I want us to do a racing quadcopter for people who fly by video goggles. It's the 250 mm class, so 250 mm between motors on the diagonal, sold as a nearly complete kit, and the pilot adds a radio and goggles. Mid-priced, about 2,000 a year. It has to run on the usual 11.1 V three-cell pack with a T plug, and their goggles are 5.8 GHz. I'd like 500 g ready to fly, including the battery and a 40 g recording camera. Six minutes in the air at an average of 110 W, and full thrust at least twice the weight. Battery and recording camera must stay put in 3 g turns.

These things crash every weekend. A pilot must be able to change a broken arm or a dead motor at the field with hand tools and no soldering. Spares have to be common ones: propellers with a 5 mm bore under an M5 nut, and a flight controller on the usual 30.5 mm M3 square. The rotors mustn't shake the pilot's picture or upset the sensors. With the propellers off it has to go in a case 240 mm wide, 270 long and 180 high inside. Dry weather only, and it takes off from hard ground.

As you know, we make circuit boards and small turned and milled parts. We don't work carbon fibre, and there's money for only a handful of small moulds.

The designer's answer:

## What a lap and a crash ask for

- **Weight.** The target is 500 g. My tally of the pieces comes to about 560 g, or 567 g with propellers, still to be weighed. I size loads for 5.6 N. Before I release it, either you accept 567 g or 67 g must come out, mostly from frame and motors and at a cost in crash strength. The model below still has those 67 g. Which do you want?
- **Thrust.** Hover takes 1.4 N a rotor. Twice the weight takes 2.8 N. I expect 3.5 N and load the motor mounts with 4.4 N.
- **Energy.** 110 W for 0.1 h is 11 Wh. A 1,500 mAh pack at 11.1 V holds 16.7 Wh.
- **Turns.** Battery, recording camera and straps, 0.17 kg at 3 g, load the roof with 5 N.
- **Crash.** I take a landing on one motor at 30 g: 30 × 5.6 = 168 N.

## Fitting four discs round a narrow body

The lower frame carries arms and speed controllers. A cage above it carries everything that dislikes vibration.

| Choice | Weighed against | Why the other loses |
|---|---|---|
| Motors on 190 x 162 mm | A 177 mm square, same diagonal | The discs would pass the front cage columns by 1.8 mm, not 9.7 |
| 127 mm propellers | 152 mm | The disc would overlap a front column by 2.8 mm |
| Whole cage on dampers | Only the 13.5 g pilot's camera on the same dampers | It would resonate near 184 Hz, close to hover speed |
| Four bolted arms | One cross cut from sheet | One broken arm scraps the whole frame |
| Power board as the frame's upper plate | Plain plate plus a separate board | About 22 g more |
| Battery on the roof | Battery inside the cage | Camera, transmitter, controller, receiver and pack need 203 of the floor's 216 mm, before any plugs |

Front and rear discs clear each other by 162 − 127 = 35 mm.

## Keeping rotor shake out of the picture

Hover speed is about 20,000 × √(1.4/3.5) = 12,600 rpm, or 210 Hz. The cage and its load weigh about 280 g. Four hollow silicone dampers of an estimated 4.5 N/mm each give 18 N/mm, so the cage floats near 40 Hz. A simple spring then passes about 4% of the shake at hover. The battery's mass helps, which is another reason to put it up there.

The damper gap is 6 mm. Nylon screw heads under the floor stand 1.8 mm down and stop the cage after 4.2 mm. A nylon keeper screw through each damper stops the cage tearing off.

## Arms that take the knocks

The weakest section is at the window, 70 mm from the motor, where 9 mm of width is left. In 5 mm glass-epoxy of 400 MPa the arm breaks at 400 × (9 × 5²/6)/70 = 214 N. At 4 mm it would break at 137 N, under the crash load. These sums leave out the notch effect at the window's corners, so sample arms must be broken before release, and the window narrowed if they fail under 168 N. Aluminium of the same shape would weigh nearly half as much again.

Three M3 bolts hold each arm between the power board and tapped spacers. The belly plate closes the 10 mm bay underneath.

## Turning the propellers

All four axes are direct outrunners of 2,300 rpm/V, with no gears to break.

| Per motor | Needed | Available |
|---|---|---|
| Torque at 20,000 rpm | 32 mN·m (estimate) | 33 at 8 A, 50 at 12 A peak |
| Voltage at 20,000 rpm | 8.7 V | 11.1 V, leaving 2.4 V for resistance |
| Controller current | about 8 A | 12 A |

Four motors peak at 48 A. A 35C pack gives 52 A and the T plug takes 50.

Each 2 mm shaft runs in two 2 x 5 x 2.5 bearings, 8.9 mm between centres. Thrust pulls the rotor up against a clip and shim under the lower bearing. Clockwise motors have left-hand studs, so a slipping propeller tightens its nut.

## Materials and processes at 2,000 a year

| Pieces | Material | Process | What it asks of the shape |
|---|---|---|---|
| Arms, belly plate, cage floor, top and camera plates | FR4 without copper | Drilled and routed | Round inside corners, reliefs beside tabs |
| Power, light, speed and flight controller boards | FR4 | Etched, placed | Steel screws kept off live copper |
| Motor base, bell cap | Aluminium 6061-T6 | Turned, then milled | Round bodies, windows cut along the axis |
| Adapters, nuts, columns, posts | Aluminium 6061-T6 | Turned | Drill points and thread run-out |
| Flux ring | Mild steel S235 | Turned from tube | Plain ring, 0.8 wall |
| Shaft | Stainless steel 420 | Turned, hardened, ground | Plain bearing length |
| Feet, two hands of propeller | PA6 | Injection moulded | Tapered, cored foot |
| Dampers | Silicone | Pressed | Wide lower end lets the core out |
| Antenna lobes | Copper | Bent wire | One wire size |
| Antenna hubs; insulator | Brass C360; PTFE | Turned | Plain bushes, the hubs cross-drilled |

Moulds are needed for four pieces only. Stators, magnets, bearings, receiver, both cameras, transmitter, battery, straps and fasteners are bought.

## Leads that let a motor go

Each motor's three leads run along the arm, drop through a slot and meet 2 mm plugs underneath. The controllers are taped under the power board and take 6.5 of the bay's 10 mm, which leaves 3.5 for wiring. Battery leads come up through a slot in the board, where a tie takes their pull. Every controller feed has a 15 A fuse, and pulling the T plug cuts everything but the recording camera, which has its own cell.

## Building and mending

1. Build rotors, motors and arms. Button the dampers into the cage floor, then add columns and flight controller.
2. Tape the controllers under the power board and solder their leads with the bay open.
3. Bolt up the arms, plug in the motors and tie the leads.
4. Button on the cage, drop in the keeper screws and fit their nuts from below. Add the light board, then the belly plate, which carries no lead.
5. Fit receiver, pilot's camera, roof, antenna, battery and recording camera. Propellers go on last.

To change an arm, the belly plate comes off (twelve nuts, two screws), the arm's two cable ties are cut, the motor is unplugged, three spacers are unscrewed and the arm drops. Holes in the cage floor let a hex key hold the bolts.

## Check against the brief

| Target | Verdict |
|---|---|
| 250 mm class | Met: 249.7 mm |
| 500 g | Missed: about 560 g, 567 with propellers |
| Thrust twice the weight | To be tested: 4 × 3.5 / 5.6 = 2.5 expected |
| Six minutes at 110 W | To be tested: uses 11 of 16.7 Wh |
| 40 g camera and battery at 3 g | Top plate sees 12 of 400 MPa; strap grip to be tested |
| Case 240 x 270 x 180 | Met: 218 x 240 x 162 |
| 11.1 V, T plug, 5.8 GHz | Met: three-cell pack, 50 A T plug, 5.8 GHz transmitter |
| M5 propellers, 30.5 mm controller | Met: 5 mm studs, M3 holes 30.5 mm apart |
| Steady picture and sensors | To be tested |
| Arm or motor change without soldering | Met: three plugs and four screws free a motor; arms as above, with the catch below |
| Hard ground | Met: 10.6 mm under the lowest bolt tips |
| No carbon, few moulds | Met: four moulded pieces |
| Mid price | Not costed: parts and labour to be priced before release |

Weak spots still open:

- The inner bolt of each rear arm lies under the receiver, which must be peeled off its tape before a key reaches it. Unless you agree to that, the receiver must move.
- Running torque has only 3% in hand at full thrust, so full throttle is for bursts. Current and heat must be measured on a thrust stand; above 8 A, the propeller needs less pitch.
- The front dampers' lower lips clear the arms by 0.07 mm and may touch. They are soft and sit on the frame side, but the lips should be trimmed before the mould is cut.
- The power board is structure. A hit that tears out arm bolts can ruin it, and the arm joint still needs its bolt loads worked out at 168 N and a crash test.
- A 168 N landing on a propeller nut's tip goes through the motor's upper bearing, only 5 mm across, and will probably dent it. The motor is then a spare to change. Is that all right with you? If not, it needs a bigger upper bearing.
- Nothing is sealed, which dry weather allows, but grit can get into the open motors, so the instructions must tell the pilot to blow them out.

design.py (build123d, millimetres) builds the pieces and their assembly, and ends with product, the parts list, where each made piece names the folder of its shop programs. Its other words: bodies: what moves as one, the first standing still; joins: how the copies of a body hold; joints: a tree, each at 0 in the pose drawn; cables: drawn only; order: each copy with the way it comes from, and how far; show: about six seconds of the product at work; beside: lies by the product; carries: the load of its use; yearly: how many are made in a year; spec: the ratings, loads, sizes and flows of such a product; drives: what moves each axis; tools: tool points with their payload; balances: it walks, flies, swims or balances. Part 1 of 2:

FILE: design.py
"""250 mm FPV racing quadcopter. The nose points to -y, the craft's left is +x."""
from math import acos, atan2, cos, degrees, pi, radians, sin, tan

from build123d import *


SIDES = (-1, 1)
ON_BASE = (Align.CENTER, Align.CENTER, Align.MIN)
HANGING = (Align.CENTER, Align.CENTER, Align.MAX)
M3_CLEAR, M2_CLEAR = 3.2, 2.2
M3_CORE, M2_CORE, M5_CORE = 2.5, 1.6, 4.2
EDGE_BREAK = 0.2

# ---------------------------------------------------------------- levels
PLATE_T, BOARD_T, ARM_T = 1.6, 1.6, 5
FOOT_L, BAY_H, DAMPER_GAP, COLUMN_L = 22, 10, 6, 36
Z_ARM = FOOT_L
Z_DECK = Z_ARM + ARM_T
Z_DECK_TOP = Z_DECK + BOARD_T
Z_BAY = Z_DECK - BAY_H
Z_BELLY = Z_BAY - PLATE_T
Z_FLOOR = Z_DECK_TOP + DAMPER_GAP
Z_CAGE = Z_FLOOR + PLATE_T
Z_TOP = Z_CAGE + COLUMN_L
Z_ROOF = Z_TOP + PLATE_T

# ---------------------------------------------------------------- arms; x runs inboard from the motor's axis
MOTOR_X, MOTOR_Y, SWEEP = 95, 81, 13
CORNERS = {"front left": (1, -1), "front right": (-1, -1), "rear right": (-1, 1), "rear left": (1, 1)}
ARM_W, ARM_L, PAD_D, PAD_HOLE_D, PAD_BLEND, ROOT_R = 20, 93, 28, 7, 8, 3
ARM_BOLTS = [(78.5, -7), (78.5, 7), (89, 0)]
FOOT_AT = 45
LEAD_SLOT = (23, 16, 5)  # middle, length, width
SIDE_SLOT = (47, 18, 2.5)
SIDE_SLOT_Y = 6
ARM_WINDOW = (66, 14, 11)
MOUNT_RADII, MOUNT_ANGLE, MOUNT_SLOT_W = (6, 8), 45, 2.3  # 18 mm motor pattern: M2, 12 and 16 apart
FOOT_TOP_D, FOOT_END_D, FOOT_END_R = 6.4, 6, 2.5
FOOT_THREAD_L, FOOT_CORE_L, FOOT_CORE_END_D = 8, 19, 2.1  # cored for an even wall
SPACER_AF, SPACER_L = 5.5, BAY_H - ARM_T  # tapped M3: each arm is bolted fast before the belly plate goes on

# ---------------------------------------------------------------- lower frame
DECK_HALF = [(25, -85), (25, 55), (20.5, 76)]
DECK_R = 3
POST_X, POST_D = 21, 4.5
POSTS = [(s * POST_X, 0) for s in SIDES]
BELLY_SLOT_X, BELLY_SLOT_Y, BELLY_SLOT = 19, 28, (31, 4)
SIGNAL_WINDOW_X, SIGNAL_WINDOW = 12, (9.5, 5, 1)  # passes a servo plug beside another's lead
DAMPER_X, DAMPER_ROWS = 18.5, (-78.5, 48)
DAMPERS = [(s * DAMPER_X, y) for y in DAMPER_ROWS for s in SIDES]
DAMPER_D, DAMPER_EDGES, DAMPER_LIP_D, DAMPER_LIP_T = 10, (1.2, 1.5), 8.6, 1.6
DAMPER_WALL, DAMPER_NECK_D, DAMPER_BORE = 1, 5, 3.2  # the cage floor's holes are smaller than the keeper's head
SKIRT_D, SKIRT_NECK_D, SKIRT_BORE, SKIRT_LEAD_IN = 9.4, 7, 5.4, (1.3, 1.1)  # the wide lower end lets the core out and folds through the board
KEEPER_HEAD = (6, 2.6)
KEEPER_L, KEEPER_WASHER = 18, (9, M3_CLEAR, 0.8)  # washer and lock nut
LIGHT_Y, LIGHT_W, LIGHT_TAB_W = -79, 26, 8
LIGHT_PADS, TAB_PLAY, LIGHT_PLAY = [(-2, -2.8), (2, -2.8)], 0.1, 0.15

# ---------------------------------------------------------------- power board and speed controllers
ESC_X, ESC_Y, ESC_SIZE = 12, 26, (20, 32, 1)  # taped face down under the power board
ESC_PAD_X, ESC_PAD_Y, ESC_SIGNAL_PITCH = 6.4, 13.8, 1.7
ESC_PHASE_PADS, ESC_SUPPLY_PADS = [(k * ESC_PAD_X, ESC_PAD_Y) for k in (-1, 0, 1)], [(k * ESC_PAD_X, -ESC_PAD_Y) for k in SIDES]
SLEEVE_WALL, SLEEVE_L, ESC_BELOW, ESC_ABOVE, TAPE_T = 0.3, 33, 1.5, 2.4, 1
Z_ESC = Z_DECK - TAPE_T - SLEEVE_WALL - ESC_BELOW
FEED_Y, FEED_PITCH, FEED_HOLE = 5.5, 7, 1.5
FEED_PADS = {name: [(sx * ESC_X - sy * k * FEED_PITCH / 2, sy * FEED_Y) for k in SIDES] for name, (sx, sy) in CORNERS.items()}  # plus, minus
MAIN_PADS, MAIN_HOLE = [(k * 4.2, 29) for k in SIDES], 2.6
MAIN_SLOT_Y, MAIN_SLOT = 48, (7.8, 11, 1.5)  # the battery leads come up here from the bay, clear of the cage's travel
PHASE_D, FEED_D, MAIN_D, SIGNAL_D = 1.2, 1.8, 3.4, 0.9  # sleeved 22 AWG winding tails; 20 and 14 AWG silicone wire; 28 AWG PVC wire
RELIEF_Y, RELIEF_X = 38, 4.2  # holes for the tie that takes the pull off the battery leads' pads
VIDEO_PADS, LAMP_PADS, WIRE_HOLE = [(-7, -46), (-4.5, -46)], [(x, -73.5) for x, _ in LIGHT_PADS], 0.9
SPARE_X, SPARE_Y = 21, -37  # three-pole outlets along both edges, for lamp strips
BULLET_D, BULLET_PIN, BULLET_PLUG_L, BULLET_SOCKET_L, BULLET_R = 3, (2, 6), 5, 10.5, 1.8  # 2 mm motor connectors in their sleeves

# ---------------------------------------------------------------- cage
FLOOR_W, FLOOR_Y = 50, (-122, 94)
TOP_W, TOP_Y = 52, (-102.5, 66.5)
PLATE_R, WINDOW_R, SLOT_W = 3, 3, 2.5
COLUMN_D, COLUMN_X, COLUMN_ROWS = 4.5, 21.5, (-98, -29, 62)
COLUMNS = [(s * COLUMN_X, y) for y in COLUMN_ROWS for s in SIDES]
COLUMN_THREAD_L, COLUMN_DRILL_L = 6, 8
FLOOR_WINDOWS = [(-92, -74, 26), (-69, -52, 24), (-47, -32, 24), (-11, 11, 26), (23, 47, 24)]  # from y, to y, width
FLOOR_SLOT_X, FLOOR_SLOTS = 19.5, [(-93, -86), (-64, -45), (67, 90)]
FLOOR_TIE_HOLES = [(s * 21, 23) for s in SIDES]
KEY_HOLE_D = 4  # over each arm bolt, for the hex key: an arm comes off downward, with the cage in place
TOP_WINDOWS = [(-66, -51, 26), (-35, -19, 24)]
TOP_HIDDEN_WINDOWS = [(-90, -72, 24), (-2, 20, 24), (28, 54, 24)]  # under camera and battery
TOP_SLOT_X, TOP_SLOTS = 21, [(-93, -66), (-59, -39), (-10, 10), (23, 54)]
CAMERA_PLATE_W, CAMERA_TAB_W, CAMERA_TAB_X, CAMERA_PLATE_Y = 38, 7, 9, -97
RELIEF_D = 1.6  # corner reliefs at the tabs
LENS_Z, LENS_HOLE_D, CAMERA_PITCH = 55, 17, 28  # 32 mm board camera: M2 on a 28 square
CAMERA_ARC_R, CAMERA_ARC_W, CAMERA_ARC_SPAN, CAMERA_SIDE_HOLE = 11.8, 2.5, 64, (14.5, 3)
CAMERA_BOARD, CAMERA_SPACER_L, LENS_L = 32, 3, 25

# ---------------------------------------------------------------- motor; z from the top of the arm
BELL_D, BASE_T, LEG_W, LEG_H = 23, 3.2, 4.5, 2.2
BASE_WINDOW_RADII, BASE_WINDOW_R = (5, 10.2), 1.1
TUBE_D, TUBE_TOP, SHOULDER_D, RIB_BORE = 6.6, 11.4, 8, 4.2
BEARING_BORE, BEARING_D, BEARING_W, INNER_RING_D = 2, 5, 2.5, 3  # MR52ZZ
SEAT_D = BEARING_D - 0.01  # a light press that spares the bearing's play; rib, shims and clip locate it
STATOR_D, STATOR_Z, STATOR_H, TEETH, TOOTH_W = 18, 4.4, 6, 12, 1.2
YOKE_R, SHOE_R, SLOT_MOUTH, END_TURN = 4.7, 8.3, 1.3, 0.9
POLES, AIR_GAP, MAGNET_W, BOND = 14, 0.2, 3.7, 0.02
POCKET_W, POCKET_H = MAGNET_W + 0.1, 1.2  # a crown of teeth on the bell cap spaces the magnets
RING_Z, RING_H, RING_BORE = 3.6, 7.8, 21.4
COLLAR_T = 0.9  # the shaft is pressed into the cap up to its collar, which stands on the upper bearing's inner ring
SHIM_T = 0.3  # picked on assembly from 0.2 to 0.5, in steps of 0.05, for 0.02 to 0.07 of end play
CAP_SPIGOT_Z, CAP_SEAT_Z, CAP_ROOF_Z = STATOR_Z + STATOR_H, RING_Z + RING_H, TUBE_TOP + COLLAR_T
CAP_TEETH_Z, COLLAR_Z = CAP_SPIGOT_Z - POCKET_H, CAP_ROOF_Z - COLLAR_T
CAP_RIM_Z, CAP_TOP, CAP_TOP_D, CAP_BORE = 12.5, 15.6, 12.6, 20
VENTS, VENT_R, VENT_W, VENT_SPAN = 5, 8, 3.8, 22
SHAFT_Z, SHAFT_L, SHAFT_D, SHAFT_SEAT_D = -1.6, 19, 2, 2.02  # ground h5 for the bearings
CLIP_GROOVE_D, CLIP_T, CLIP_GROOVE_W = 1.5, 0.4, 0.45  # DIN 6799 1.5
ADAPTER_D, ADAPTER_T, ADAPTER_SCREW_R, ADAPTER_CBORE = 15, 3.2, 4.6, (4, 2.2)
ADAPTER_PILOT = (2.05, 2.3)  # centres on the shaft
STUD_D, STUD_L, STUD_THREAD_L, STUD_PITCH, STUD_CHAMFER = 5, 10, 7.5, 0.8, 0.6  # propeller seat: 5 mm bore, M5
NUT_Z, NUT_H, NUT_FLANGE, NUT_BODY_D, NUT_TIP_R = 22, 12.8, (10.6, 1.2), 9, 2.7
NUT_THREAD_L, NUT_DRILL_L = 7.7, 9
TOMMY_D, TOMMY_Z = 2, 9.8
LEFT_HANDED = ("front left", "rear right")  # the clockwise motors
STUD_MARK_D, NUT_MARK = 2, (7, 0.3)  # a dimple in the stud and a recess in the nut's seat mark the left hand

# ---------------------------------------------------------------- propeller, 5 x 3 inch
PROP_D, PROP_PITCH, PROP_HUB_D, PROP_HUB_H, PROP_BORE = 127, 76, 13, 5, 5.1  # leaves the nut one diameter of the M5 stud
BLADE = [(4, 7, 2.6), (7, 7, 2.6), (13, 8, 2.2), (20, 10, 1.8), (30, 13.3, 1.5), (42, 12.5, 1.2), (54, 10.5, 0.95), (60, 9, 0.85), (PROP_D / 2, 8, 0.8)]  # radius, chord, thickness
BLADE_Z, BLADE_TAIL, CAMBER, ROOT_TWIST = 3, 0.25, 0.035, 4  # the root turns up to the pitch by so many degrees a mm
AEROFOIL = [(0.015, 0.34), (0.06, 0.64), (0.15, 0.89), (0.35, 1), (0.6, 0.95), (0.8, 0.7), (0.92, 0.36), (1, 0)]  # a round nose and a NACA 16 tail: share of the chord, share of the thickness
ARROW_R, ARROW_W, ARROW_SPAN, ARROW_HEAD, ARROW_DEPTH = 4.5, 1, 90, (2.4, 3), 0.3  # sunk in the hub's upper face, the way it turns
PROP_PLACES = [(118 + 14 * k, 85) for k in range(4)]

# ---------------------------------------------------------------- equipment
FC_SIZE, FC_PITCH, FC_SPACER_D, FC_SPACER_L = 36, 30.5, 7, 8  # 30.5 mm M3 controller pattern
FC_SCREW_L = 5  # into both ends of the tapped spacers; the lower screws are nylon, and their heads end the cage's travel
FC_HOLES = [(sx * FC_PITCH / 2, sy * FC_PITCH / 2) for sy in SIDES for sx in SIDES]
Z_FC = Z_CAGE + FC_SPACER_L
Z_FC_TOP = Z_FC + BOARD_T
PIN_PITCH, PIN_W, PIN_HOLE, HEADER_Y, HEADER_T = 2.54, 0.64, 1, 13.6, 2.5  # 2.54 mm servo header
SERVO_PLUG, CONTACT_GRIP = (2.4, 7.6, 14), 0.04
USB_X, USB_PEGS = 13.4, (4.4, 1)  # mini-B socket under the left edge
PORT_Y, PORT_SIZE = -17.2, (10, 4.3, 2.9)  # JST SH, eight poles
RX_SIZE, RX_Y, RX_BAY, RX_PIN_Z = (28, 45, 19), 53, (23, 7, 8.5), 13
VTX_Y, VTX_SIZE = (-47.5, -27.5), (1.2, 27)  # board thickness, height
SMA_Y, SMA_D, SMA_PITCH, SMA_HOLE, SMA_AF, SMA_L = -44, 6.35, 0.706, 6.5, 8, 9.5  # SMA, 1/4-36
Z_PLUG, PLUG_H = Z_ROOF + 3.5, 7
COAX_D, CORE_D, Z_HUB = 2.5, 0.55, 144.5  # RG316
HUB_D, LOWER_HUB_H, INSULATOR_T, UPPER_HUB_H = 4.8, 4.4, 0.8, 4
LOBE_WIRE, LOBE_HOLE, LOBE_LOW_Z, LOBE_HIGH_Z = 0.8, 0.85, 2.2, 7.6  # z from the hub's underside
UPPER_HOLE_Z = LOBE_HIGH_Z - LOWER_HUB_H - INSULATOR_T
LOBE_R, LOBE_TIP_R, LOBE_TIP_Z, LOBE_TWIST, LOBE_BOW, LOBE_ARC_R, LOBE_BEND_R = 15, 10, 17, -93, 10, 11, 1.3  # 51.6 of wire between the hubs: one wavelength at 5.8 GHz
LOBE_ANGLES = (16, 136, 256)
BATTERY_SIZE, BATTERY_Y, BATTERY_R, CELLS = (35, 63, 22.5), 28, 2.5, 3  # the pouches
GUARD_T, LEAD_COVER = 2, (29, 9, 14)
RECORDER_SIZE, RECORDER_Y, RECORDER_R, RECORDER_LENS_X = (35, 57, 19), -78, 5, 8.5
BALANCE_PLUG, BALANCE_AT = (12, 8, 6), (4, 25)  # JST XH, four poles
STRAP_W, STRAP_T, TAIL_T, STRAP_R = 20, 1.2, 1.5, 2.5
BATTERY_STRAP_Y, RECORDER_STRAP_Y = 34, -81
STRAP_X = TOP_SLOT_X - SLOT_W / 2 - STRAP_R
# Each strap runs at STRAP_R round these centres (x, and z from the top plate's face); the buckle sits on the run between the first two.
STRAP_UNDER = [(-STRAP_X, -1.7), (-12, -2.7), (12, -2.7), (STRAP_X, -1.7)]
BATTERY_LOOP = [(STRAP_X, 7.4), (STRAP_X, 20), (7.5, 26), (0.5, 26), (-15.2, 20.1), (-STRAP_X, 14.4), *STRAP_UNDER]
BATTERY_TAIL = [*BATTERY_LOOP[1:5], (-19.5, 16.4), (-21, 3.4), (STRAP_X, 3.4)]
RECORDER_LOOP = [(STRAP_X, 12.9), (9, 23.9), (-12.5, 17.7), (-STRAP_X, 12.8), *STRAP_UNDER]
RECORDER_TAIL = [*RECORDER_LOOP[:3], (-20, 12.4), (-23, 2.4), (-22.6, -2.1), (-17, -3.7), (STRAP_X, -3.7)]
BUCKLE_PITCH, BUCKLE_BAR, BUCKLE_W = 8.5, 2, 27
T_PLUG, T_PLUG_AT, T_PLUG_LEAN, T_PIN_X = (13, 8, 10), (-7, 109.5, 45), -22, 3.6  # T plug: contacts 7.2 apart
TIE_W, TIE_T, ARM_TIE_AT, RAIL_TIES, COLUMN_TIE_Z = 2.5, 1, 67.5, (-68.5, -42.5), 60.5
AERIAL_D, AERIAL_TURN = 0.8, 45
WRAP_D, WRAP_BORE = 6, 5
WRAP_TURNS, WRAP_SEAM, WRAP_LEAN = 5, 0.6, 22
WRAP_PATH = [(31, 7, -6.2), (45, 6.8, -5.8), (65, 0, -3), (70, 0, -3)]  # beside the foot, in the arm's frame
BULLETS_AT, BULLETS_DIP, BULLET_TIE_AT = (17, 7, -5.2), 2, 3  # where plugs meet sockets, in the arm's frame
WRAP_SIDE = {"front left": -1, "front right": -1, "rear right": -1, "rear left": 1}


def arm_place(corner):
    sx, sy = CORNERS[corner]
    return Location((sx * MOTOR_X, sy * MOTOR_Y, Z_ARM), (0, 0, degrees(atan2(-sy * sin(radians(SWEEP)), -sx * cos(radians(SWEEP))))))


def esc_place(corner):
    sx, sy = CORNERS[corner]
    return Location((sx * ESC_X, sy * ESC_Y, Z_ESC), (0, 0, 90 - 90 * sy)) * Rot(0, 180, 0)


def bullets_place(corner):
    """z runs inboard along the connectors, x down."""
    x, y, z = BULLETS_AT
    return arm_place(corner) * Location((x, WRAP_SIDE[corner] * y, z), (0, 90 + BULLETS_DIP, 0))


def polar(r, angle, z=0):
    return Vector(r * cos(radians(angle)), r * sin(radians(angle)), z)


def spot(place, *point):
    return (place * Pos(*point)).position


DECK_BOLTS = [tuple(spot(arm_place(c), *b))[:2] for c in CORNERS for b in ARM_BOLTS]
MOUNT_HOLES = [tuple(polar(MOUNT_RADII[k % 2], MOUNT_ANGLE + 90 * k))[:2] for k in range(4)]
ADAPTER_HOLES = [tuple(polar(ADAPTER_SCREW_R, 90 * k))[:2] for k in range(4)]
HEADER_PINS = [((i - 2.5) * PIN_PITCH, HEADER_Y + j * PIN_PITCH) for i in range(6) for j in (-1, 0, 1)]
BLADE_STEPS = [*(-along ** 0.5 for along, _ in reversed(AEROFOIL)), 0, *(along ** 0.5 for along, _ in AEROFOIL)]  # close round the nose
SPARE_PADS = [[(s * SPARE_X, SPARE_Y + k * PIN_PITCH) for k in (-1, 0, 1)] for s in SIDES]
BULLETS = [polar(BULLET_R, 120 * k) for k in (-1, 0, 1)]
CAMERA_HOLES = [(sx * CAMERA_PITCH / 2, sy * CAMERA_PITCH / 2) for sy in SIDES for sx in SIDES]


# ================================================================ sketches that pieces share
def windows(rows):
    with BuildSketch() as s:
        for y0, y1, width in rows:
            with Locations((0, (y0 + y1) / 2)):
                RectangleRounded(width, y1 - y0, WINDOW_R)
    return s.sketch


def side_slots(x, spans):
    with BuildSketch() as s:
        for y0, y1 in spans:
            with Locations([(k * x, (y0 + y1) / 2) for k in SIDES]):
                SlotOverall(y1 - y0, SLOT_W, rotation=90)
    return s.sketch


def tab_slots(places, width, thickness, play):
    """Round-ended slots whose straight part takes a square tab."""
    with BuildSketch() as s:
        with Locations(places):
            SlotCenterToCenter(width, thickness + 2 * play)
    return s.sketch


def tabbed(width, height, tab_xs, tab_w, below, above):
    """An upright plate from y = 0 to height, with relieved tabs on both edges."""
    with BuildSketch() as s:
        Rectangle(width, height, align=(Align.CENTER, Align.MIN))
        with Locations([(x, -below) for x in tab_xs]):
            Rectangle(tab_w, below + height + above, align=(Align.CENTER, Align.MIN))
        with Locations([(x + k * (tab_w + RELIEF_D) / 2, y) for x in tab_xs for k in SIDES for y in (0, height)]):
            Circle(RELIEF_D / 2, mode=Mode.SUBTRACT)
    return s.sketch


def deck_outline():
    with BuildSketch() as s:
        Polygon(*DECK_HALF, *[(-x, y) for x, y in reversed(DECK_HALF)], align=None)
        fillet(s.vertices(), DECK_R)
    return s.sketch


# ================================================================ frame
def make_arm():
    with BuildPart() as arm:
        with BuildSketch() as s:
            Circle(PAD_D / 2)
            Rectangle(ARM_L, ARM_W, align=(Align.MIN, Align.CENTER))
            fillet(s.vertices().filter_by_position(Axis.X, 1, PAD_D / 2), PAD_BLEND)
            fillet(s.vertices().group_by(Axis.X)[-1], ROOT_R)
            Circle(PAD_HOLE_D / 2, mode=Mode.SUBTRACT)
            with PolarLocations(sum(MOUNT_RADII) / 2, 4, MOUNT_ANGLE):
                SlotCenterToCenter(MOUNT_RADII[1] - MOUNT_RADII[0], MOUNT_SLOT_W, mode=Mode.SUBTRACT)
            with Locations((LEAD_SLOT[0], 0)):
                SlotOverall(*LEAD_SLOT[1:], mode=Mode.SUBTRACT)
            with Locations([(SIDE_SLOT[0], k * SIDE_SLOT_Y) for k in SIDES]):
                SlotOverall(*SIDE_SLOT[1:], mode=Mode.SUBTRACT)
            with Locations((ARM_WINDOW[0], 0)):
                RectangleRounded(*ARM_WINDOW[1:], WINDOW_R, mode=Mode.SUBTRACT)
        extrude(amount=ARM_T)
        with Locations(*ARM_BOLTS, (FOOT_AT, 0)):
            Hole(M3_CLEAR / 2)
    return arm.part


def make_belly_plate():
    with BuildPart() as plate:
        extrude(deck_outline(), PLATE_T)
        with BuildSketch():
            with GridLocations(2 * BELLY_SLOT_X, 2 * BELLY_SLOT_Y, 2, 2):
                SlotOverall(*BELLY_SLOT, rotation=90)
        extrude(amount=PLATE_T, mode=Mode.SUBTRACT)
        extrude(tab_slots([(0, LIGHT_Y - BOARD_T / 2)], LIGHT_TAB_W, BOARD_T, LIGHT_PLAY), PLATE_T, mode=Mode.SUBTRACT)
        with Locations(*DECK_BOLTS, *POSTS):
            Hole(M3_CLEAR / 2)
    return plate.part


def make_power_board():
    with BuildPart() as board:
        extrude(deck_outline(), BOARD_T)
        with BuildSketch():
            with GridLocations(2 * SIGNAL_WINDOW_X, 0, 2, 1):
                RectangleRounded(*SIGNAL_WINDOW)
            with Locations((0, MAIN_SLOT_Y)):
                RectangleRounded(*MAIN_SLOT)
        extrude(amount=BOARD_T, mode=Mode.SUBTRACT)
        extrude(tab_slots([(0, LIGHT_Y - BOARD_T / 2)], LIGHT_TAB_W, BOARD_T, LIGHT_PLAY), BOARD_T, mode=Mode.SUBTRACT)
        for places, d in ((DECK_BOLTS + POSTS + [(k * RELIEF_X, RELIEF_Y) for k in SIDES], M3_CLEAR), (DAMPERS, SKIRT_NECK_D), (MAIN_PADS, MAIN_HOLE),
                          (sum(FEED_PADS.values(), []), FEED_HOLE), (VIDEO_PADS + LAMP_PADS + sum(SPARE_PADS, []), WIRE_HOLE)):
            with Locations(places):
                Hole(d / 2)
    return board.part


def make_light_board():
    with BuildPart() as board:
        extrude(tabbed(LIGHT_W, BAY_H, [0], LIGHT_TAB_W, PLATE_T, BOARD_T), BOARD_T)
        with Locations([(x, BAY_H / 2 + y) for x, y in LIGHT_PADS]):
            Hole(WIRE_HOLE / 2)
    return board.part


def make_cage_floor():
    with BuildPart() as plate:
        with BuildSketch():
            with Locations((0, sum(FLOOR_Y) / 2)):
                RectangleRounded(FLOOR_W, FLOOR_Y[1] - FLOOR_Y[0], PLATE_R)
        extrude(amount=PLATE_T)
        for cut in (windows(FLOOR_WINDOWS), side_slots(FLOOR_SLOT_X, FLOOR_SLOTS), camera_plate_slots()):
            extrude(cut, PLATE_T, mode=Mode.SUBTRACT)
        with Locations(*COLUMNS, *FC_HOLES, *FLOOR_TIE_HOLES):
            Hole(M3_CLEAR / 2)
        with Locations(DAMPERS):
            Hole(DAMPER_NECK_D / 2)
        with Locations(DECK_BOLTS):
            Hole(KEY_HOLE_D / 2)
    return plate.part


def make_top_plate():
    with BuildPart() as plate:
        with BuildSketch():
            with Locations((0, sum(TOP_Y) / 2)):
                RectangleRounded(TOP_W, TOP_Y[1] - TOP_Y[0], PLATE_R)
        extrude(amount=PLATE_T)
        for cut in (windows(TOP_WINDOWS + TOP_HIDDEN_WINDOWS), side_slots(TOP_SLOT_X, TOP_SLOTS), camera_plate_slots()):
            extrude(cut, PLATE_T, mode=Mode.SUBTRACT)
        with Locations(COLUMNS):
            Hole(M3_CLEAR / 2)
        with Locations((0, SMA_Y)):
            Hole(SMA_HOLE / 2)
    return plate.part


def camera_plate_slots():
    return tab_slots([(k * CAMERA_TAB_X, CAMERA_PLATE_Y - PLATE_T / 2) for k in SIDES], CAMERA_TAB_W, PLATE_T, TAB_PLAY)


def make_camera_plate():
    with BuildPart() as plate:
        extrude(tabbed(CAMERA_PLATE_W, COLUMN_L, [k * CAMERA_TAB_X for k in SIDES], CAMERA_TAB_W, PLATE_T, PLATE_T), PLATE_T)
        with BuildSketch():
            for middle in (90, 270):
                with BuildLine(mode=Mode.PRIVATE) as arc:
                    CenterArc((0, LENS_Z - Z_CAGE), CAMERA_ARC_R, middle - CAMERA_ARC_SPAN / 2, CAMERA_ARC_SPAN)
                SlotArc(arc.edge(), CAMERA_ARC_W)
        extrude(amount=PLATE_T, mode=Mode.SUBTRACT)
        with Locations((0, LENS_Z - Z_CAGE)):
            Hole(LENS_HOLE_D / 2)
            with Locations(CAMERA_HOLES):
                Hole(M2_CLEAR / 2)
            with Locations([(k * CAMERA_SIDE_HOLE[0], 0) for k in SIDES]):
                Hole(CAMERA_SIDE_HOLE[1] / 2)
    return plate.part


def bush(d, bore, length, edge=0):
    with BuildPart() as part:
        Cylinder(d / 2, length, align=ON_BASE)
        if edge:
            chamfer(part.edges().filter_by(GeomType.CIRCLE), edge)
        Hole(bore / 2)
    return part.part


def drilled(d, depth):
    """Half section of a drilled hole that runs up from z = 0, with its 118 degree point."""
    with BuildSketch(Plane.XZ) as s:
        Polygon((0, 0), (d / 2, 0), (d / 2, depth), (0, depth + d / 2 / tan(radians(59))), align=None)
    return s.sketch


def make_column():
    with BuildPart() as column:
        Cylinder(COLUMN_D / 2, COLUMN_L / 2, align=ON_BASE)
        chamfer(column.edges().sort_by(Axis.Z)[0], EDGE_BREAK)
        revolve(drilled(M3_CORE, COLUMN_DRILL_L), Axis.Z, mode=Mode.SUBTRACT)
        Cylinder(3 / 2, COLUMN_THREAD_L, align=ON_BASE, mode=Mode.SUBTRACT)
        mirror(about=Plane.XY.offset(COLUMN_L / 2))
    return column.part


def make_bay_post():
    return bush(POST_D, 3, BAY_H, EDGE_BREAK)


def foot_body():
    with BuildPart() as body:
        Cone(FOOT_END_D / 2, FOOT_TOP_D / 2, FOOT_L, align=HANGING)
        fillet(body.edges().sort_by(Axis.Z)[0], FOOT_END_R)
    return body.part


def make_foot():
    with BuildPart() as foot:
        add(foot_body())
        Cone(FOOT_CORE_END_D / 2, M3_CORE / 2, FOOT_CORE_L, align=HANGING, mode=Mode.SUBTRACT)
        Cylinder(3 / 2, FOOT_THREAD_L, align=HANGING, mode=Mode.SUBTRACT)
    return foot.part


def damper_body():
    """From z = 0, the top of the power board."""
    with BuildPart() as body:
        Cylinder(DAMPER_D / 2, DAMPER_GAP, align=ON_BASE)
        for end, r in zip((0, -1), DAMPER_EDGES):
            fillet(body.edges().sort_by(Axis.Z)[end], r)
        Cylinder(DAMPER_NECK_D / 2, DAMPER_GAP + PLATE_T, align=ON_BASE)
        with Locations((0, 0, DAMPER_GAP + PLATE_T)):
            Cylinder(DAMPER_LIP_D / 2, DAMPER_LIP_T, align=ON_BASE)
        fillet(body.edges().sort_by(Axis.Z)[-1], 1)
        Cylinder(SKIRT_NECK_D / 2, BOARD_T, align=HANGING)
        with Locations((0, 0, -BOARD_T)):
            Cylinder(SKIRT_D / 2, DAMPER_LIP_T, align=HANGING)
        chamfer(body.edges().sort_by(Axis.Z)[0], *SKIRT_LEAD_IN, reference=body.faces().sort_by(Axis.Z)[0])
    return body.part


def damper_hollow(past=0):
    with BuildPart() as hollow:
        with Locations((0, 0, DAMPER_GAP / 2)):
            Cylinder(DAMPER_D / 2 - DAMPER_WALL, DAMPER_GAP - 2 * DAMPER_WALL)
            fillet(hollow.edges().filter_by(GeomType.CIRCLE), 0.6)
            Cylinder(DAMPER_BORE / 2, DAMPER_GAP / 2 + PLATE_T + DAMPER_LIP_T + past, align=ON_BASE)
            Cylinder(SKIRT_BORE / 2, DAMPER_GAP / 2 + BOARD_T + DAMPER_LIP_T + past, align=HANGING)
    return hollow.part


def make_damper():
    with BuildPart() as damper:
        add(damper_body())
        add(damper_hollow(1), mode=Mode.SUBTRACT)
    return damper.part


# ================================================================ motor
def between_legs(outer):
    with BuildSketch() as s:
        Circle(outer)
        Circle(BASE_WINDOW_RADII[0], mode=Mode.SUBTRACT)
        for turn in (0, 90):
            Rectangle(4 * outer, LEG_W, rotation=MOUNT_ANGLE + turn, mode=Mode.SUBTRACT)
        fillet(s.vertices().filter_by(lambda v: abs(abs(v.X) - abs(v.Y)) < LEG_W), BASE_WINDOW_R)
    return s.sketch


def make_motor_base():
    with BuildPart() as base:
        Cylinder(BELL_D / 2, BASE_T, align=ON_BASE)
        Cylinder(SHOULDER_D / 2, STATOR_Z, align=ON_BASE)
        Cylinder(TUBE_D / 2, TUBE_TOP, align=ON_BASE)
        chamfer(base.edges().sort_by(Axis.Z)[-1], EDGE_BREAK)
        Hole(RIB_BORE / 2)
        with Locations((0, 0, 0), (0, 0, TUBE_TOP - BEARING_W)):
            Cylinder(SEAT_D / 2, BEARING_W, align=ON_BASE, mode=Mode.SUBTRACT)
        chamfer([e for e in base.edges().filter_by(GeomType.CIRCLE) if abs(e.radius - SEAT_D / 2) < 0.01 and not 0.1 < e.center().Z < TUBE_TOP - 0.1], EDGE_BREAK)
        extrude(between_legs(BELL_D / 2 + 2), LEG_H, mode=Mode.SUBTRACT)
        extrude(between_legs(BASE_WINDOW_RADII[1]), BASE_T, mode=Mode.SUBTRACT)
        with Locations(MOUNT_HOLES):
            Hole(2 / 2)
    return base.part


def make_stator():
    with BuildPart() as stator:
        with BuildSketch(Plane.XY.offset(STATOR_Z)):
            Circle(STATOR_D / 2)
            Circle(SHOE_R, mode=Mode.SUBTRACT)
            with PolarLocations(SHOE_R, TEETH, 180 / TEETH):
                Rectangle(3, SLOT_MOUTH, mode=Mode.SUBTRACT)
            with PolarLocations(0, TEETH):
                Rectangle(SHOE_R + 0.2, TOOTH_W, align=(Align.MIN, Align.CENTER))
            Circle(YOKE_R)
            Circle(TUBE_D / 2 + BOND, mode=Mode.SUBTRACT)
        extrude(amount=STATOR_H)
    return stator.part


def make_winding():
    inner, outer = YOKE_R + 0.2, SHOE_R - 0.3
    with BuildPart() as coil:
        for r in (inner, outer):
            with BuildSketch(Plane.YZ.offset(r)):
                with Locations((0, STATOR_Z + STATOR_H / 2)):
                    RectangleRounded(2 * r * tan(radians(180 / TEETH)) - 0.3, STATOR_H + 2 * END_TURN, END_TURN)
        loft()
        with Locations((0, 0, STATOR_Z)):
            Box(STATOR_D, TOOTH_W, STATOR_H, align=ON_BASE, mode=Mode.SUBTRACT)
    with BuildPart() as winding:
        with PolarLocations(0, TEETH):
            add(coil.part)
        with Locations((0, 0, STATOR_Z - 0.7)):
            add(bush(2 * inner + 1, 2 * inner - 1, 0.5))
    return winding.part


def make_bearing_inner():
    return bush(INNER_RING_D, BEARING_BORE, BEARING_W)


def make_bearing_outer():
    return bush(BEARING_D, INNER_RING_D + 0.1, BEARING_W, 0.1)


def make_flux_ring():
    return bush(BELL_D, RING_BORE, RING_H)


def make_magnet():
    with BuildPart() as magnet:
        with BuildSketch(Plane.XY.offset(STATOR_Z)):
            Circle(RING_BORE / 2 - BOND)
            Circle(STATOR_D / 2 + AIR_GAP, mode=Mode.SUBTRACT)
            Rectangle(BELL_D, MAGNET_W, align=(Align.MIN, Align.CENTER), mode=Mode.INTERSECT)
        extrude(amount=STATOR_H)
    return magnet.part


def vents():
    with BuildSketch() as s:
        for k in range(VENTS):
            with BuildLine(mode=Mode.PRIVATE) as arc:
                CenterArc((0, 0), VENT_R, 360 / VENTS * k - VENT_SPAN / 2, VENT_SPAN)
            SlotArc(arc.edge(), VENT_W)
    return s.sketch


def make_bell_cap():
    spigot = RING_BORE / 2 - BOND
    with BuildPart() as cap:
        with BuildSketch(Plane.XZ):
            Polygon((0, CAP_ROOF_Z), (CAP_BORE / 2, CAP_ROOF_Z), (CAP_BORE / 2, CAP_TEETH_Z), (spigot - EDGE_BREAK, CAP_TEETH_Z),
                    (spigot, CAP_TEETH_Z + EDGE_BREAK), (spigot, CAP_SEAT_Z), (BELL_D / 2, CAP_SEAT_Z), (BELL_D / 2, CAP_RIM_Z),
                    (CAP_TOP_D / 2, CAP_TOP), (0, CAP_TOP), align=None)
        revolve(axis=Axis.Z)
        with BuildSketch(Plane.XY.offset(CAP_TEETH_Z)):
            with PolarLocations(CAP_BORE / 2, POLES):
                Rectangle(2, POCKET_W)
        extrude(amount=POCKET_H, mode=Mode.SUBTRACT)
        extrude(vents(), CAP_TOP, mode=Mode.SUBTRACT)
        with Locations((0, 0, CAP_TOP)):
            Hole(BEARING_BORE / 2)
            with Locations(ADAPTER_HOLES):
                Hole(2 / 2)
    return cap.part


def make_shaft():
    with BuildPart() as shaft:
        with Locations((0, 0, SHAFT_Z)):
            Cylinder(SHAFT_D / 2, SHAFT_L, align=ON_BASE)
        with Locations((0, 0, CAP_ROOF_Z)):
            Cylinder(SHAFT_SEAT_D / 2, SHAFT_Z + SHAFT_L - CAP_ROOF_Z, align=ON_BASE)
            Cylinder(INNER_RING_D / 2, COLLAR_T, align=HANGING)
        ends = shaft.edges().filter_by(GeomType.CIRCLE).sort_by(Axis.Z)
        chamfer([ends[0], ends[-1]], EDGE_BREAK)
        with Locations((0, 0, -SHIM_T - CLIP_GROOVE_W)):
            add(bush(2 * SHAFT_D, CLIP_GROOVE_D, CLIP_GROOVE_W), mode=Mode.SUBTRACT)
    return shaft.part


def make_prop_adapter():
    with BuildPart() as adapter:
        Cylinder(ADAPTER_D / 2, ADAPTER_T, align=ON_BASE)
        chamfer(adapter.edges().filter_by(GeomType.CIRCLE), EDGE_BREAK)
        Cylinder(STUD_D / 2, ADAPTER_T + STUD_L, align=ON_BASE)
        chamfer(adapter.edges().sort_by(Axis.Z)[-1], STUD_CHAMFER)
        revolve(drilled(*ADAPTER_PILOT), Axis.Z, mode=Mode.SUBTRACT)
        with Locations([(x, y, ADAPTER_T) for x, y in ADAPTER_HOLES]):
            CounterBoreHole(M2_CLEAR / 2, ADAPTER_CBORE[0] / 2, ADAPTER_CBORE[1])
    return adapter.part


def make_prop_adapter_left():
    """With a left-hand thread, and its mark."""
    with BuildPart() as adapter:
        add(make_prop_adapter())
        with Locations((0, 0, ADAPTER_T + STUD_L)):
            Cone(0, STUD_MARK_D / 2, STUD_MARK_D / 2, align=HANGING, mode=Mode.SUBTRACT)
    return adapter.part


def nut_outline():
    """From the tip to the seat; x is the radius, y the height."""
    with BuildLine() as line:
        tip = CenterArc((0, NUT_H - NUT_TIP_R), NUT_TIP_R, 90, -68)
        flank = TangentArc(tip @ 1, (NUT_BODY_D / 2, NUT_FLANGE[1]), tangent=tip % 1)
        Polyline(flank @ 1, (NUT_FLANGE[0] / 2, NUT_FLANGE[1]), (NUT_FLANGE[0] / 2, 0))
    return line.wire()


def make_cone_nut():
    outline = nut_outline()
    with BuildPart() as nut:
        with BuildSketch(Plane.XZ):
            with BuildLine():
                add(outline)
                Polyline((NUT_FLANGE[0] / 2, 0), (0, 0), (0, NUT_H))
            make_face()
        revolve(axis=Axis.Z)
        revolve(drilled(M5_CORE, NUT_DRILL_L), Axis.Z, mode=Mode.SUBTRACT)
        Cylinder(STUD_D / 2, NUT_THREAD_L, align=ON_BASE, mode=Mode.SUBTRACT)
        with Locations((0, 0, TOMMY_Z)):
            Cylinder(TOMMY_D / 2, NUT_BODY_D, rotation=(0, 90, 0), mode=Mode.SUBTRACT)
    return nut.part


def make_cone_nut_left():
    """With a left-hand thread, and its mark."""
    with BuildPart() as nut:
        add(make_cone_nut())
        Cylinder(NUT_MARK[0] / 2, NUT_MARK[1], align=ON_BASE, mode=Mode.SUBTRACT)
    return nut.part


def blade_section(r, chord, thickness):
    """Points (y, z) from the tail over the nose and back, for the blade on +x of an anticlockwise propeller."""
    angle = min(atan2(PROP_PITCH, 2 * pi * r), radians(ROOT_TWIST * max(r - BLADE[1][0], 0)))

    def point(along, share, side):
        half = (share * thickness + along ** 2 * (1 - share) * BLADE_TAIL) / 2
        rise = 4 * CAMBER * chord * along * (1 - along) + side * half
        return (0.5 - along) * chord * cos(angle), BLADE_Z + (0.5 - along) * chord * sin(angle) + rise / cos(angle)

    return [*(point(*row, 1) for row in reversed(AEROFOIL)), point(0, 0, 0), *(point(*row, -1) for row in AEROFOIL)]


def propeller_blade():
    with BuildPart() as blade:
        for row in BLADE:
            points = blade_section(*row)
            with BuildSketch(Plane.YZ.offset(row[0])):
                with BuildLine():
                    add(Edge.make_spline([Vector(p) for p in points], parameters=BLADE_STEPS))
                    Line(points[-1], points[0])
                make_face()
        loft()
    return blade.part


def make_propeller():
    blade = propeller_blade()
    with BuildPart() as propeller:
        Cylinder(PROP_HUB_D / 2, PROP_HUB_H, rotation=(0, 0, 90), align=ON_BASE)
        with PolarLocations(0, 2):
            add(blade)
        Hole(PROP_BORE / 2)
        with BuildSketch(Plane.XY.offset(PROP_HUB_H)):
            with BuildLine(mode=Mode.PRIVATE) as shank:
                CenterArc((0, 0), ARROW_R, -ARROW_SPAN, ARROW_SPAN)
            SlotArc(shank.edge(), ARROW_W)
            Polygon((ARROW_R - ARROW_HEAD[0] / 2, 0), (ARROW_R + ARROW_HEAD[0] / 2, 0), (ARROW_R - ARROW_W, ARROW_HEAD[1]), align=None)
        extrude(amount=-ARROW_DEPTH, mode=Mode.SUBTRACT)
    return propeller.part


def make_propeller_left():
    """For the clockwise motors."""
    with BuildPart() as propeller:
        mirror(make_propeller(), Plane.XZ)
    return propeller.part


# ================================================================ controller boards
def make_speed_controller():
    with BuildPart() as board:
        with BuildSketch():
            RectangleRounded(*ESC_SIZE[:2], 1)
        extrude(amount=ESC_SIZE[2])
        with Locations(ESC_PHASE_PADS + ESC_SUPPLY_PADS):
            Hole(FEED_HOLE / 2)
    return board.part


def make_flight_controller():
    with BuildPart() as board:
        with BuildSketch():
            RectangleRounded(FC_SIZE, FC_SIZE, (FC_SIZE - FC_PITCH) / 2)
        extrude(amount=BOARD_T)
        with Locations(FC_HOLES):
            Hole(M3_CLEAR / 2)
        with Locations(HEADER_PINS):
            Hole(PIN_HOLE / 2)
        with Locations([(USB_X, k * USB_PEGS[0] / 2) for k in SIDES]):
            Hole(USB_PEGS[1] / 2)
    return board.part


# ================================================================ antenna
def lobe_corners():
    """The wire's corners and their bend radii, from the lower hub round to the upper one."""
    low, tip = polar(LOBE_R, 0, LOBE_LOW_Z), polar(LOBE_TIP_R, LOBE_TWIST, LOBE_TIP_Z)
    middle, chord = (low + tip) / 2, (tip - low).normalized()
    out = middle - Vector(0, 0, LOBE_LOW_Z)
    bow = middle + (out - chord * out.dot(chord)).normalized() * LOBE_BOW
    points = [polar(COAX_D / 2 + 0.1, 0, LOBE_LOW_Z), low, bow, tip, polar(HUB_D / 2 + 1.6, LOBE_TWIST, LOBE_HIGH_Z), polar(0.9, LOBE_TWIST, LOBE_HIGH_Z)]
    return points, [LOBE_BEND_R, LOBE_ARC_R, LOBE_BEND_R, LOBE_BEND_R]


def bent(points, radii):
    """Straights and arcs through corners in space."""
    with BuildLine() as line:
        here = points[0]
        for before, corner, after, r in zip(points, points[1:], points[2:], radii):
            come, go = (corner - before).normalized(), (after - corner).normalized()
            reach = r * tan(radians(come.get_angle(go)) / 2)
            Line(here, corner - come * reach)
            here = corner + go * reach
            TangentArc(corner - come * reach, here, tangent=come)
        Line(here, points[-1])
    return line.wire()


def make_antenna_lobe():
    points, radii = lobe_corners()
    path = bent(points, radii)
    with BuildPart() as lobe:
        with BuildSketch(Plane(points[0], z_dir=points[1] - points[0])):
            Circle(LOBE_WIRE / 2)
        sweep(path=path)
    return lobe.part


def hub(height, bore, hole_z):
    with BuildPart() as part:
        add(bush(HUB_D, bore, height, EDGE_BREAK))
        with Locations((0, 0, hole_z)):
            with PolarLocations(0, len(LOBE_ANGLES)):
                Cylinder(LOBE_HOLE / 2, HUB_D, rotation=(0, 90, 0), align=ON_BASE, mode=Mode.SUBTRACT)
    return part.part


def make_lower_hub():
    return hub(LOWER_HUB_H, COAX_D + 0.05, LOBE_LOW_Z)


def make_upper_hub():
    return hub(UPPER_HUB_H, CORE_D + 0.05, UPPER_HOLE_Z)


def make_hub_insulator():
    return bush(HUB_D, CORE_D + 0.05, INSULATOR_T)


# ================================================================ bought: fasteners
def screw(d, length, head_d, head_h, socket, dome=0):
    with BuildPart() as part:
        Cylinder(head_d / 2, head_h, align=ON_BASE)
        fillet(part.edges().sort_by(Axis.Z)[-1], dome or EDGE_BREAK)
        Cylinder(d / 2, length, align=HANGING)
        chamfer(part.edges().sort_by(Axis.Z)[0], 0.12 * d)
        with BuildSketch(Plane.XY.offset(head_h)):
            RegularPolygon(socket / 2, 6, major_radius=False)
        extrude(amount=-0.6 * head_h, mode=Mode.SUBTRACT)
    return part.part


def make_button_screw(length):
    with BuildPart() as part:
        with BuildSketch(Plane.XZ):
            with BuildLine():
                Polyline((1.2, 1.65), (0, 1.65), (0, -length), (1.15, -length), (1.5, 0.36 - length), (1.5, 0), (2.85, 0), (2.85, 0.25))
                RadiusArc((2.85, 0.25), (1.2, 1.65), -2.8)
            make_face()
        revolve(axis=Axis.Z)
        with BuildSketch(Plane.XY.offset(1.65)):
            RegularPolygon(1, 6, major_radius=False)
        extrude(amount=-1, mode=Mode.SUBTRACT)
    return part.part


def make_cap_screw(length):
    return screw(2, length, 3.8, 2, 1.5)


def make_keeper():
    return screw(3, KEEPER_L, *KEEPER_HEAD, 2.5, 0.6)


def hex_nut(d, across, height, collar=0):
    with BuildPart() as nut:
        with BuildSketch():
            RegularPolygon(across / 2, 6, major_radius=False)
        extrude(amount=height)
        if collar:
            with Locations((0, 0, height)):
                Cone(2.6, 2.2, collar, align=ON_BASE)
        Hole(d / 2)
    return nut.part


def make_floor_screw():
    return screw(3, FC_SCREW_L, 5.6, 1.8, 2, 0.8)


def make_e_clip():
    with BuildPart() as clip:
        with BuildSketch():
            Circle(2)
            Circle(CLIP_GROOVE_D / 2, mode=Mode.SUBTRACT)
            Rectangle(3, 1.3, align=(Align.MIN, Align.CENTER), mode=Mode.SUBTRACT)
        extrude(amount=CLIP_T)
    return clip.part


def block(width, length, height, r=0):
    with BuildPart() as part:
        Box(width, length, height, align=ON_BASE)
        if r:
            fillet(part.edges(), r)
    return part.part


# ================================================================ bought: electronics
def make_esc_sleeve():
    width, height = ESC_SIZE[0], ESC_BELOW + ESC_SIZE[2] + ESC_ABOVE
    with BuildPart() as sleeve:
        with BuildSketch(Plane.XZ):
            with Locations((0, height / 2 - ESC_BELOW)):
                RectangleRounded(width + 2 * SLEEVE_WALL, height + 2 * SLEEVE_WALL, 1 + SLEEVE_WALL)
                RectangleRounded(width, height, 1, mode=Mode.SUBTRACT)
        extrude(amount=SLEEVE_L / 2, both=True)
    return sleeve.part


def make_bullet_plug():
    with BuildPart() as plug:
        Cylinder(BULLET_D / 2, BULLET_PLUG_L, align=HANGING)
        Cylinder(BULLET_PIN[0] / 2, BULLET_PIN[1], align=ON_BASE)
        chamfer(plug.edges().sort_by(Axis.Z)[-1], 0.4)
        with Locations((0, 0, BULLET_PIN[1])):  # slit into four spring fingers
            with PolarLocations(0, 2, angular_range=180):
                Box(BULLET_D, 0.3, BULLET_PIN[1] - 0.5, align=HANGING, mode=Mode.SUBTRACT)
    return plug.part


def make_bullet_socket():
    with BuildPart() as socket:
        Cylinder(BULLET_D / 2, BULLET_SOCKET_L, align=ON_BASE)
        Cylinder((BULLET_PIN[0] - CONTACT_GRIP) / 2, BULLET_PIN[1] + 0.5, align=ON_BASE, mode=Mode.SUBTRACT)
    return socket.part


def make_servo_header():
    with BuildPart() as header:
        with Locations((0, HEADER_Y)):
            Box(6 * PIN_PITCH, 3 * PIN_PITCH, HEADER_T, align=ON_BASE)
        with Locations([(x, y, -3) for x, y in HEADER_PINS]):
            Box(PIN_W, PIN_W, 3 + HEADER_T + 6, align=ON_BASE)
    return header.part


def make_servo_plug():
    with BuildPart() as plug:
        Box(*SERVO_PLUG, align=ON_BASE)
        with GridLocations(1, PIN_PITCH, 1, 3):
            Box(PIN_W - CONTACT_GRIP, PIN_W - CONTACT_GRIP, 6.5, align=ON_BASE, mode=Mode.SUBTRACT)
            with Locations((SERVO_PLUG[0] / 2, 0, 8)):
                Box(0.6, 1.4, 3, align=ON_BASE, mode=Mode.SUBTRACT)
    return plug.part


def make_receiver_port():
    with BuildPart() as port:
        Box(*PORT_SIZE, align=(Align.CENTER, Align.MIN, Align.MIN))
        with Locations((0, 0, PORT_SIZE[2] / 2)):
            Box(8.8, 3, 1.9, align=(Align.CENTER, Align.MIN, Align.CENTER), mode=Mode.SUBTRACT)
    return port.part


def make_port_plug():
    with BuildPart() as plug:
        Box(8.8 + CONTACT_GRIP, 3, 1.9 + CONTACT_GRIP, align=(Align.CENTER, Align.MIN, Align.CENTER))
        Box(10, 2, 2.6, align=(Align.CENTER, Align.MAX, Align.CENTER))
    return plug.part


def make_receiver():
    """From its front face, where the servo pins lie in a bay."""
    width, length, height = RX_SIZE
    with BuildPart() as case:
        with Locations((0, length / 2)):
            add(block(*RX_SIZE, 1.2))
        with Locations((0, 0, RX_PIN_Z)):
            Box(*RX_BAY, align=(Align.CENTER, Align.MIN, Align.CENTER), mode=Mode.SUBTRACT)
        with BuildSketch(Plane((0, RX_BAY[1], RX_PIN_Z), x_dir=(1, 0, 0), z_dir=(0, -1, 0))):
            with GridLocations(PIN_PITCH, PIN_PITCH, 8, 3):
                Rectangle(PIN_W, PIN_W)
        extrude(amount=6)
        with BuildSketch(Plane.XY.offset(4)):  # seam of the case
            with Locations((0, length / 2)):
                Rectangle(width + 2, length + 2)
                RectangleRounded(width - 0.6, length - 0.6, 1, mode=Mode.SUBTRACT)
        extrude(amount=0.4, mode=Mode.SUBTRACT)
        with Locations((-8, length - 6, height), (5, length - 6, height)):  # bind button and lamp
            Hole(1.6, 1)
    return case.part


def make_camera_board():
    """Its front face is z = 0; the lens looks along +z."""
    with BuildPart() as board:
        Box(CAMERA_BOARD, CAMERA_BOARD, BOARD_T, align=HANGING)
        with Locations(CAMERA_HOLES):
            Hole(M2_CLEAR / 2)
        with Locations((0, 2, -BOARD_T)):  # signal processor
            Box(10, 10, 1.2, align=HANGING)
    return board.part


def make_camera_socket():
    return block(4, 11, 4.5)

def make_camera_lens():
    with BuildPart() as lens:
        Box(17, 17, CAMERA_SPACER_L - 0.5, align=ON_BASE)
        Cylinder(7.5, 12, align=ON_BASE)
        Cylinder(6, LENS_L, align=ON_BASE)  # M12 x 0.5 barrel
        with Locations((0, 0, 13)):
            Cylinder(7.2, 2, align=ON_BASE)  # lock ring
        with Locations((0, 0, LENS_L)):
            Cylinder(7.2, 5.5, align=HANGING)
            chamfer(lens.edges().sort_by(Axis.Z)[-1], 0.6)
            CounterSinkHole(3.5, 5, 2, 110)
        with BuildSketch(Plane.XY.offset(LENS_L - 5.5)):  # flutes of the focusing ring
            with PolarLocations(7.3, 24):
                Circle(0.4)
        extrude(amount=3.5, mode=Mode.SUBTRACT)
    return lens.part


def make_lens_glass():
    with BuildPart() as glass:
        Cylinder(3.5, 1.4, align=ON_BASE)
        fillet(glass.edges().sort_by(Axis.Z)[-1], 0.9)
    return glass.part


def make_video_transmitter():
    """From the underside of the top plate, on the antenna's axis."""
    y0, y1 = (y - SMA_Y for y in VTX_Y)
    thick, height = VTX_SIZE
    with BuildPart() as unit:
        with Locations((0, (y0 + y1) / 2, -3)):
            Box(thick, y1 - y0, height, align=HANGING)
            with Locations((thick / 2, 0, -3.5)):  # shield can
                Box(3, y1 - y0 - 1, height - 6, align=(Align.MIN, Align.CENTER, Align.MAX))
            with Locations([(-thick / 2, y, z) for y, z in ((-4, -9), (4, -6), (4, -14), (-4, -16))]):  # regulator and channel switch
                Box(1.6, 5.5, 5, align=(Align.MAX, Align.CENTER, Align.CENTER))
    return unit.part


def make_transmitter_socket():
    return block(3.4, 8, 5.5)


def make_sma_jack():
    with BuildPart() as jack:
        with BuildSketch():
            RegularPolygon(SMA_AF / 2, 6, major_radius=False)
        extrude(amount=-3)
        Cylinder(SMA_D / 2, SMA_L, align=ON_BASE)
    return jack.part


def make_sma_plug():
    with BuildPart() as plug:
        with BuildSketch():
            RegularPolygon(SMA_AF / 2, 6, major_radius=False)
        extrude(amount=PLUG_H - 2)
        Cylinder(SMA_AF / 2 - 0.2, PLUG_H, align=ON_BASE)
        Cylinder(2.2, PLUG_H + 2, align=ON_BASE)
        Cylinder(SMA_D / 2, Z_TOP + SMA_L - Z_PLUG, align=ON_BASE, mode=Mode.SUBTRACT)
    return plug.part


Z_STEM = Z_PLUG + PLUG_H + 2


def make_coax_stem():
    with BuildPart() as stem:
        Cylinder(COAX_D / 2, Z_HUB + LOWER_HUB_H - Z_STEM, align=ON_BASE)
        Cylinder(CORE_D / 2, Z_HUB + LOWER_HUB_H + INSULATOR_T + UPPER_HUB_H - Z_STEM, align=ON_BASE)
    return stem.part


def make_plug_boot():
    with BuildPart() as boot:
        Cone(2.1, 1.6, 12.5, align=ON_BASE)
        Hole(COAX_D / 2)
    return boot.part


def make_battery():
    width, length, height = BATTERY_SIZE
    with BuildPart() as pack:
        with BuildSketch(Plane.XZ):
            with Locations([(0, (k + 0.5) * height / CELLS) for k in range(CELLS)]):
                RectangleRounded(width, height / CELLS, BATTERY_R)
            with Locations((0, height / 2)):
                RectangleRounded(width - 1.6, height - 1.6, BATTERY_R)
        extrude(amount=length / 2, both=True)
    return pack.part


def make_battery_guard():
    """The pad over the front end of the pouches."""
    with BuildPart() as guard:
        with BuildSketch(Plane.XZ):
            with Locations((0, BATTERY_SIZE[2] / 2)):
                RectangleRounded(BATTERY_SIZE[0], BATTERY_SIZE[2], BATTERY_R)
        extrude(amount=GUARD_T)
        fillet(guard.faces().sort_by(Axis.Y)[0].edges(), 1.5)
    return guard.part


def make_battery_lead_cover():
    """Over the cells' tabs, where the leads come out."""
    width, length, height = LEAD_COVER
    with BuildPart() as cover:
        for y, size in ((0, BATTERY_SIZE[::2]), (length, (width, height))):
            with BuildSketch(Plane.XZ.offset(-y)):
                with Locations((0, BATTERY_SIZE[2] / 2)):
                    RectangleRounded(*size, BATTERY_R)
        loft()
    return cover.part


def make_balance_plug():
    with BuildPart() as plug:
        Box(*BALANCE_PLUG, align=ON_BASE)
        with Locations([((k - 1.5) * 2.5, -BALANCE_PLUG[1] / 2, BALANCE_PLUG[2] / 2) for k in range(4)]):
            Box(1.2, 6, 2, mode=Mode.SUBTRACT)
    return plug.part


def t_blades(thickness):
    with BuildSketch() as s:
        with Locations((-T_PIN_X, 0)):
            Rectangle(thickness, 4)
        with Locations((T_PIN_X, 0)):
            Rectangle(4, thickness)
    return s.sketch


def t_body(length):
    with BuildPart() as body:
        with BuildSketch():
            RectangleRounded(*T_PLUG[:2], 1)
        extrude(amount=length)
    return body.part


def make_battery_socket():
    with BuildPart() as socket:
        add(t_body(T_PLUG[2]))
        extrude(t_blades(1 - CONTACT_GRIP), 8, mode=Mode.SUBTRACT)
    return socket.part


def make_main_plug():
    with BuildPart() as plug:
        add(t_body(-T_PLUG[2]))
        extrude(t_blades(1), 7.5)
    return plug.part


def make_recording_camera():
    width, length, height = RECORDER_SIZE
    with BuildPart() as case:
        add(block(*RECORDER_SIZE, RECORDER_R))
        with BuildSketch(Plane.XY.offset(height / 2)):  # seam of the two shells
            Rectangle(width + 2, length + 2)
            RectangleRounded(width - 0.8, length - 0.8, RECORDER_R, mode=Mode.SUBTRACT)
        extrude(amount=0.2, both=True, mode=Mode.SUBTRACT)
        face = Plane((RECORDER_LENS_X, -length / 2 - 2.5, height / 2), z_dir=(0, -1, 0))
        with BuildSketch(face):
            Circle(8.7)
        extrude(amount=-10)
        fillet(case.faces().sort_by(Axis.Y)[0].edges(), 1.5)
        with Locations(face):
            CounterBoreHole(3.5, 6, 0.8, 2)
        with Locations([(-6, y, height) for y in (10, 15.5, 21)]):  # buttons
            add(bush(4.4, 3.6, 0.5).moved(Pos(0, 0, -0.5)), mode=Mode.SUBTRACT)
        with Locations((-5, length / 2, height / 2 + 2)):  # USB socket
            Box(7.8, 8, 3, mode=Mode.SUBTRACT)
    return case.part


# ================================================================ bought: straps, ties and wrap
def band(centres, inner, thickness):
    with BuildSketch() as core:
        Polygon(*centres, align=None)
    with BuildSketch() as s:
        offset(core.face(), inner + thickness)
        offset(core.face(), inner, mode=Mode.SUBTRACT)
    return s.sketch


def buckle_place(loop):
    """In the strap's section: x along the run, y outward, the origin on the bars' line."""
    a, b = Vector(loop[0]), Vector(loop[1])
    along = (a - b).normalized()
    return Location((a + b) / 2 + Vector(-along.Y, along.X) * (STRAP_R + STRAP_T + BUCKLE_BAR / 2), (0, 0, degrees(atan2(along.Y, along.X))))


def strap(loop):
    webbing = band(loop, STRAP_R, STRAP_T)
    with BuildPart() as part:
        with BuildSketch(Plane.XZ):
            add(webbing)
            with Locations(buckle_place(loop)):
                Rectangle(BUCKLE_PITCH, 3 * BUCKLE_BAR + 1, mode=Mode.SUBTRACT)
                with GridLocations(BUCKLE_PITCH, 1, 2, 1):
                    Circle(BUCKLE_BAR / 2 + STRAP_T - 0.1)
                    Circle(BUCKLE_BAR / 2, mode=Mode.SUBTRACT)
        extrude(amount=STRAP_W / 2, both=True)
    return part.part


def strap_tail(loop, keep):
    """The hook tape, doubled back over the strap; keep is the part of the loop that it covers."""
    tape = band(loop, STRAP_R + STRAP_T, TAIL_T)
    with BuildPart() as part:
        with BuildSketch(Plane.XZ):
            add(tape)
            Polygon(*keep, align=None, mode=Mode.INTERSECT)
        extrude(amount=STRAP_W / 2, both=True)
    return part.part


def make_battery_strap():
    return strap(BATTERY_LOOP)


def make_battery_strap_tail():
    return strap_tail(BATTERY_TAIL, [(0, 36), (-35, 36), (-35, 1), (-22.5, 1), (0, 16)])


def make_camera_strap():
    return strap(RECORDER_LOOP)


def make_camera_strap_tail():
    return strap_tail(RECORDER_TAIL, [(2, 36), (-35, 36), (-35, -14), (-12, -14), (-12, 6), (2, 16)])


def make_buckle():
    with BuildPart() as buckle:
        with BuildSketch(Plane.XZ, mode=Mode.PRIVATE) as ring:
            RectangleRounded(BUCKLE_PITCH, BUCKLE_W - BUCKLE_BAR, 2)
        path = Plane.XZ * ring.sketch_local.wire()
        with BuildSketch(Plane(path @ 0, z_dir=path % 0)):
            Circle(BUCKLE_BAR / 2)
        sweep(path=path)
    return buckle.part


def tie(held, head, tail=0):
    """A cable tie drawn tight round a section, its head at the given place."""
    with BuildPart() as part:
        with BuildSketch():
            offset(held, TIE_T)
        extrude(amount=TIE_W / 2, both=True)
        with Locations(head):
            Box(4, 4, 4.5, align=(Align.CENTER, Align.MIN, Align.CENTER))
            if tail:
                Box(TIE_T, 4 + tail, TIE_W, align=(Align.CENTER, Align.MIN, Align.CENTER))
        extrude(held, TIE_W, both=True, mode=Mode.SUBTRACT)
    return part.part


def make_arm_tie():
    with BuildSketch() as held:
        with BuildLine():
            lean = 2 * degrees(atan2(WRAP_D, ARM_W))
            under = CenterArc((0, -WRAP_D / 2), WRAP_D / 2, -90 - lean, 2 * lean)
            Polyline(under @ 1, (ARM_W / 2, 0), (ARM_W / 2, ARM_T), (-ARM_W / 2, ARM_T), (-ARM_W / 2, 0), under @ 0)
        make_face()
    return tie(held.face(), Location((0, -WRAP_D), (0, 0, 180)))
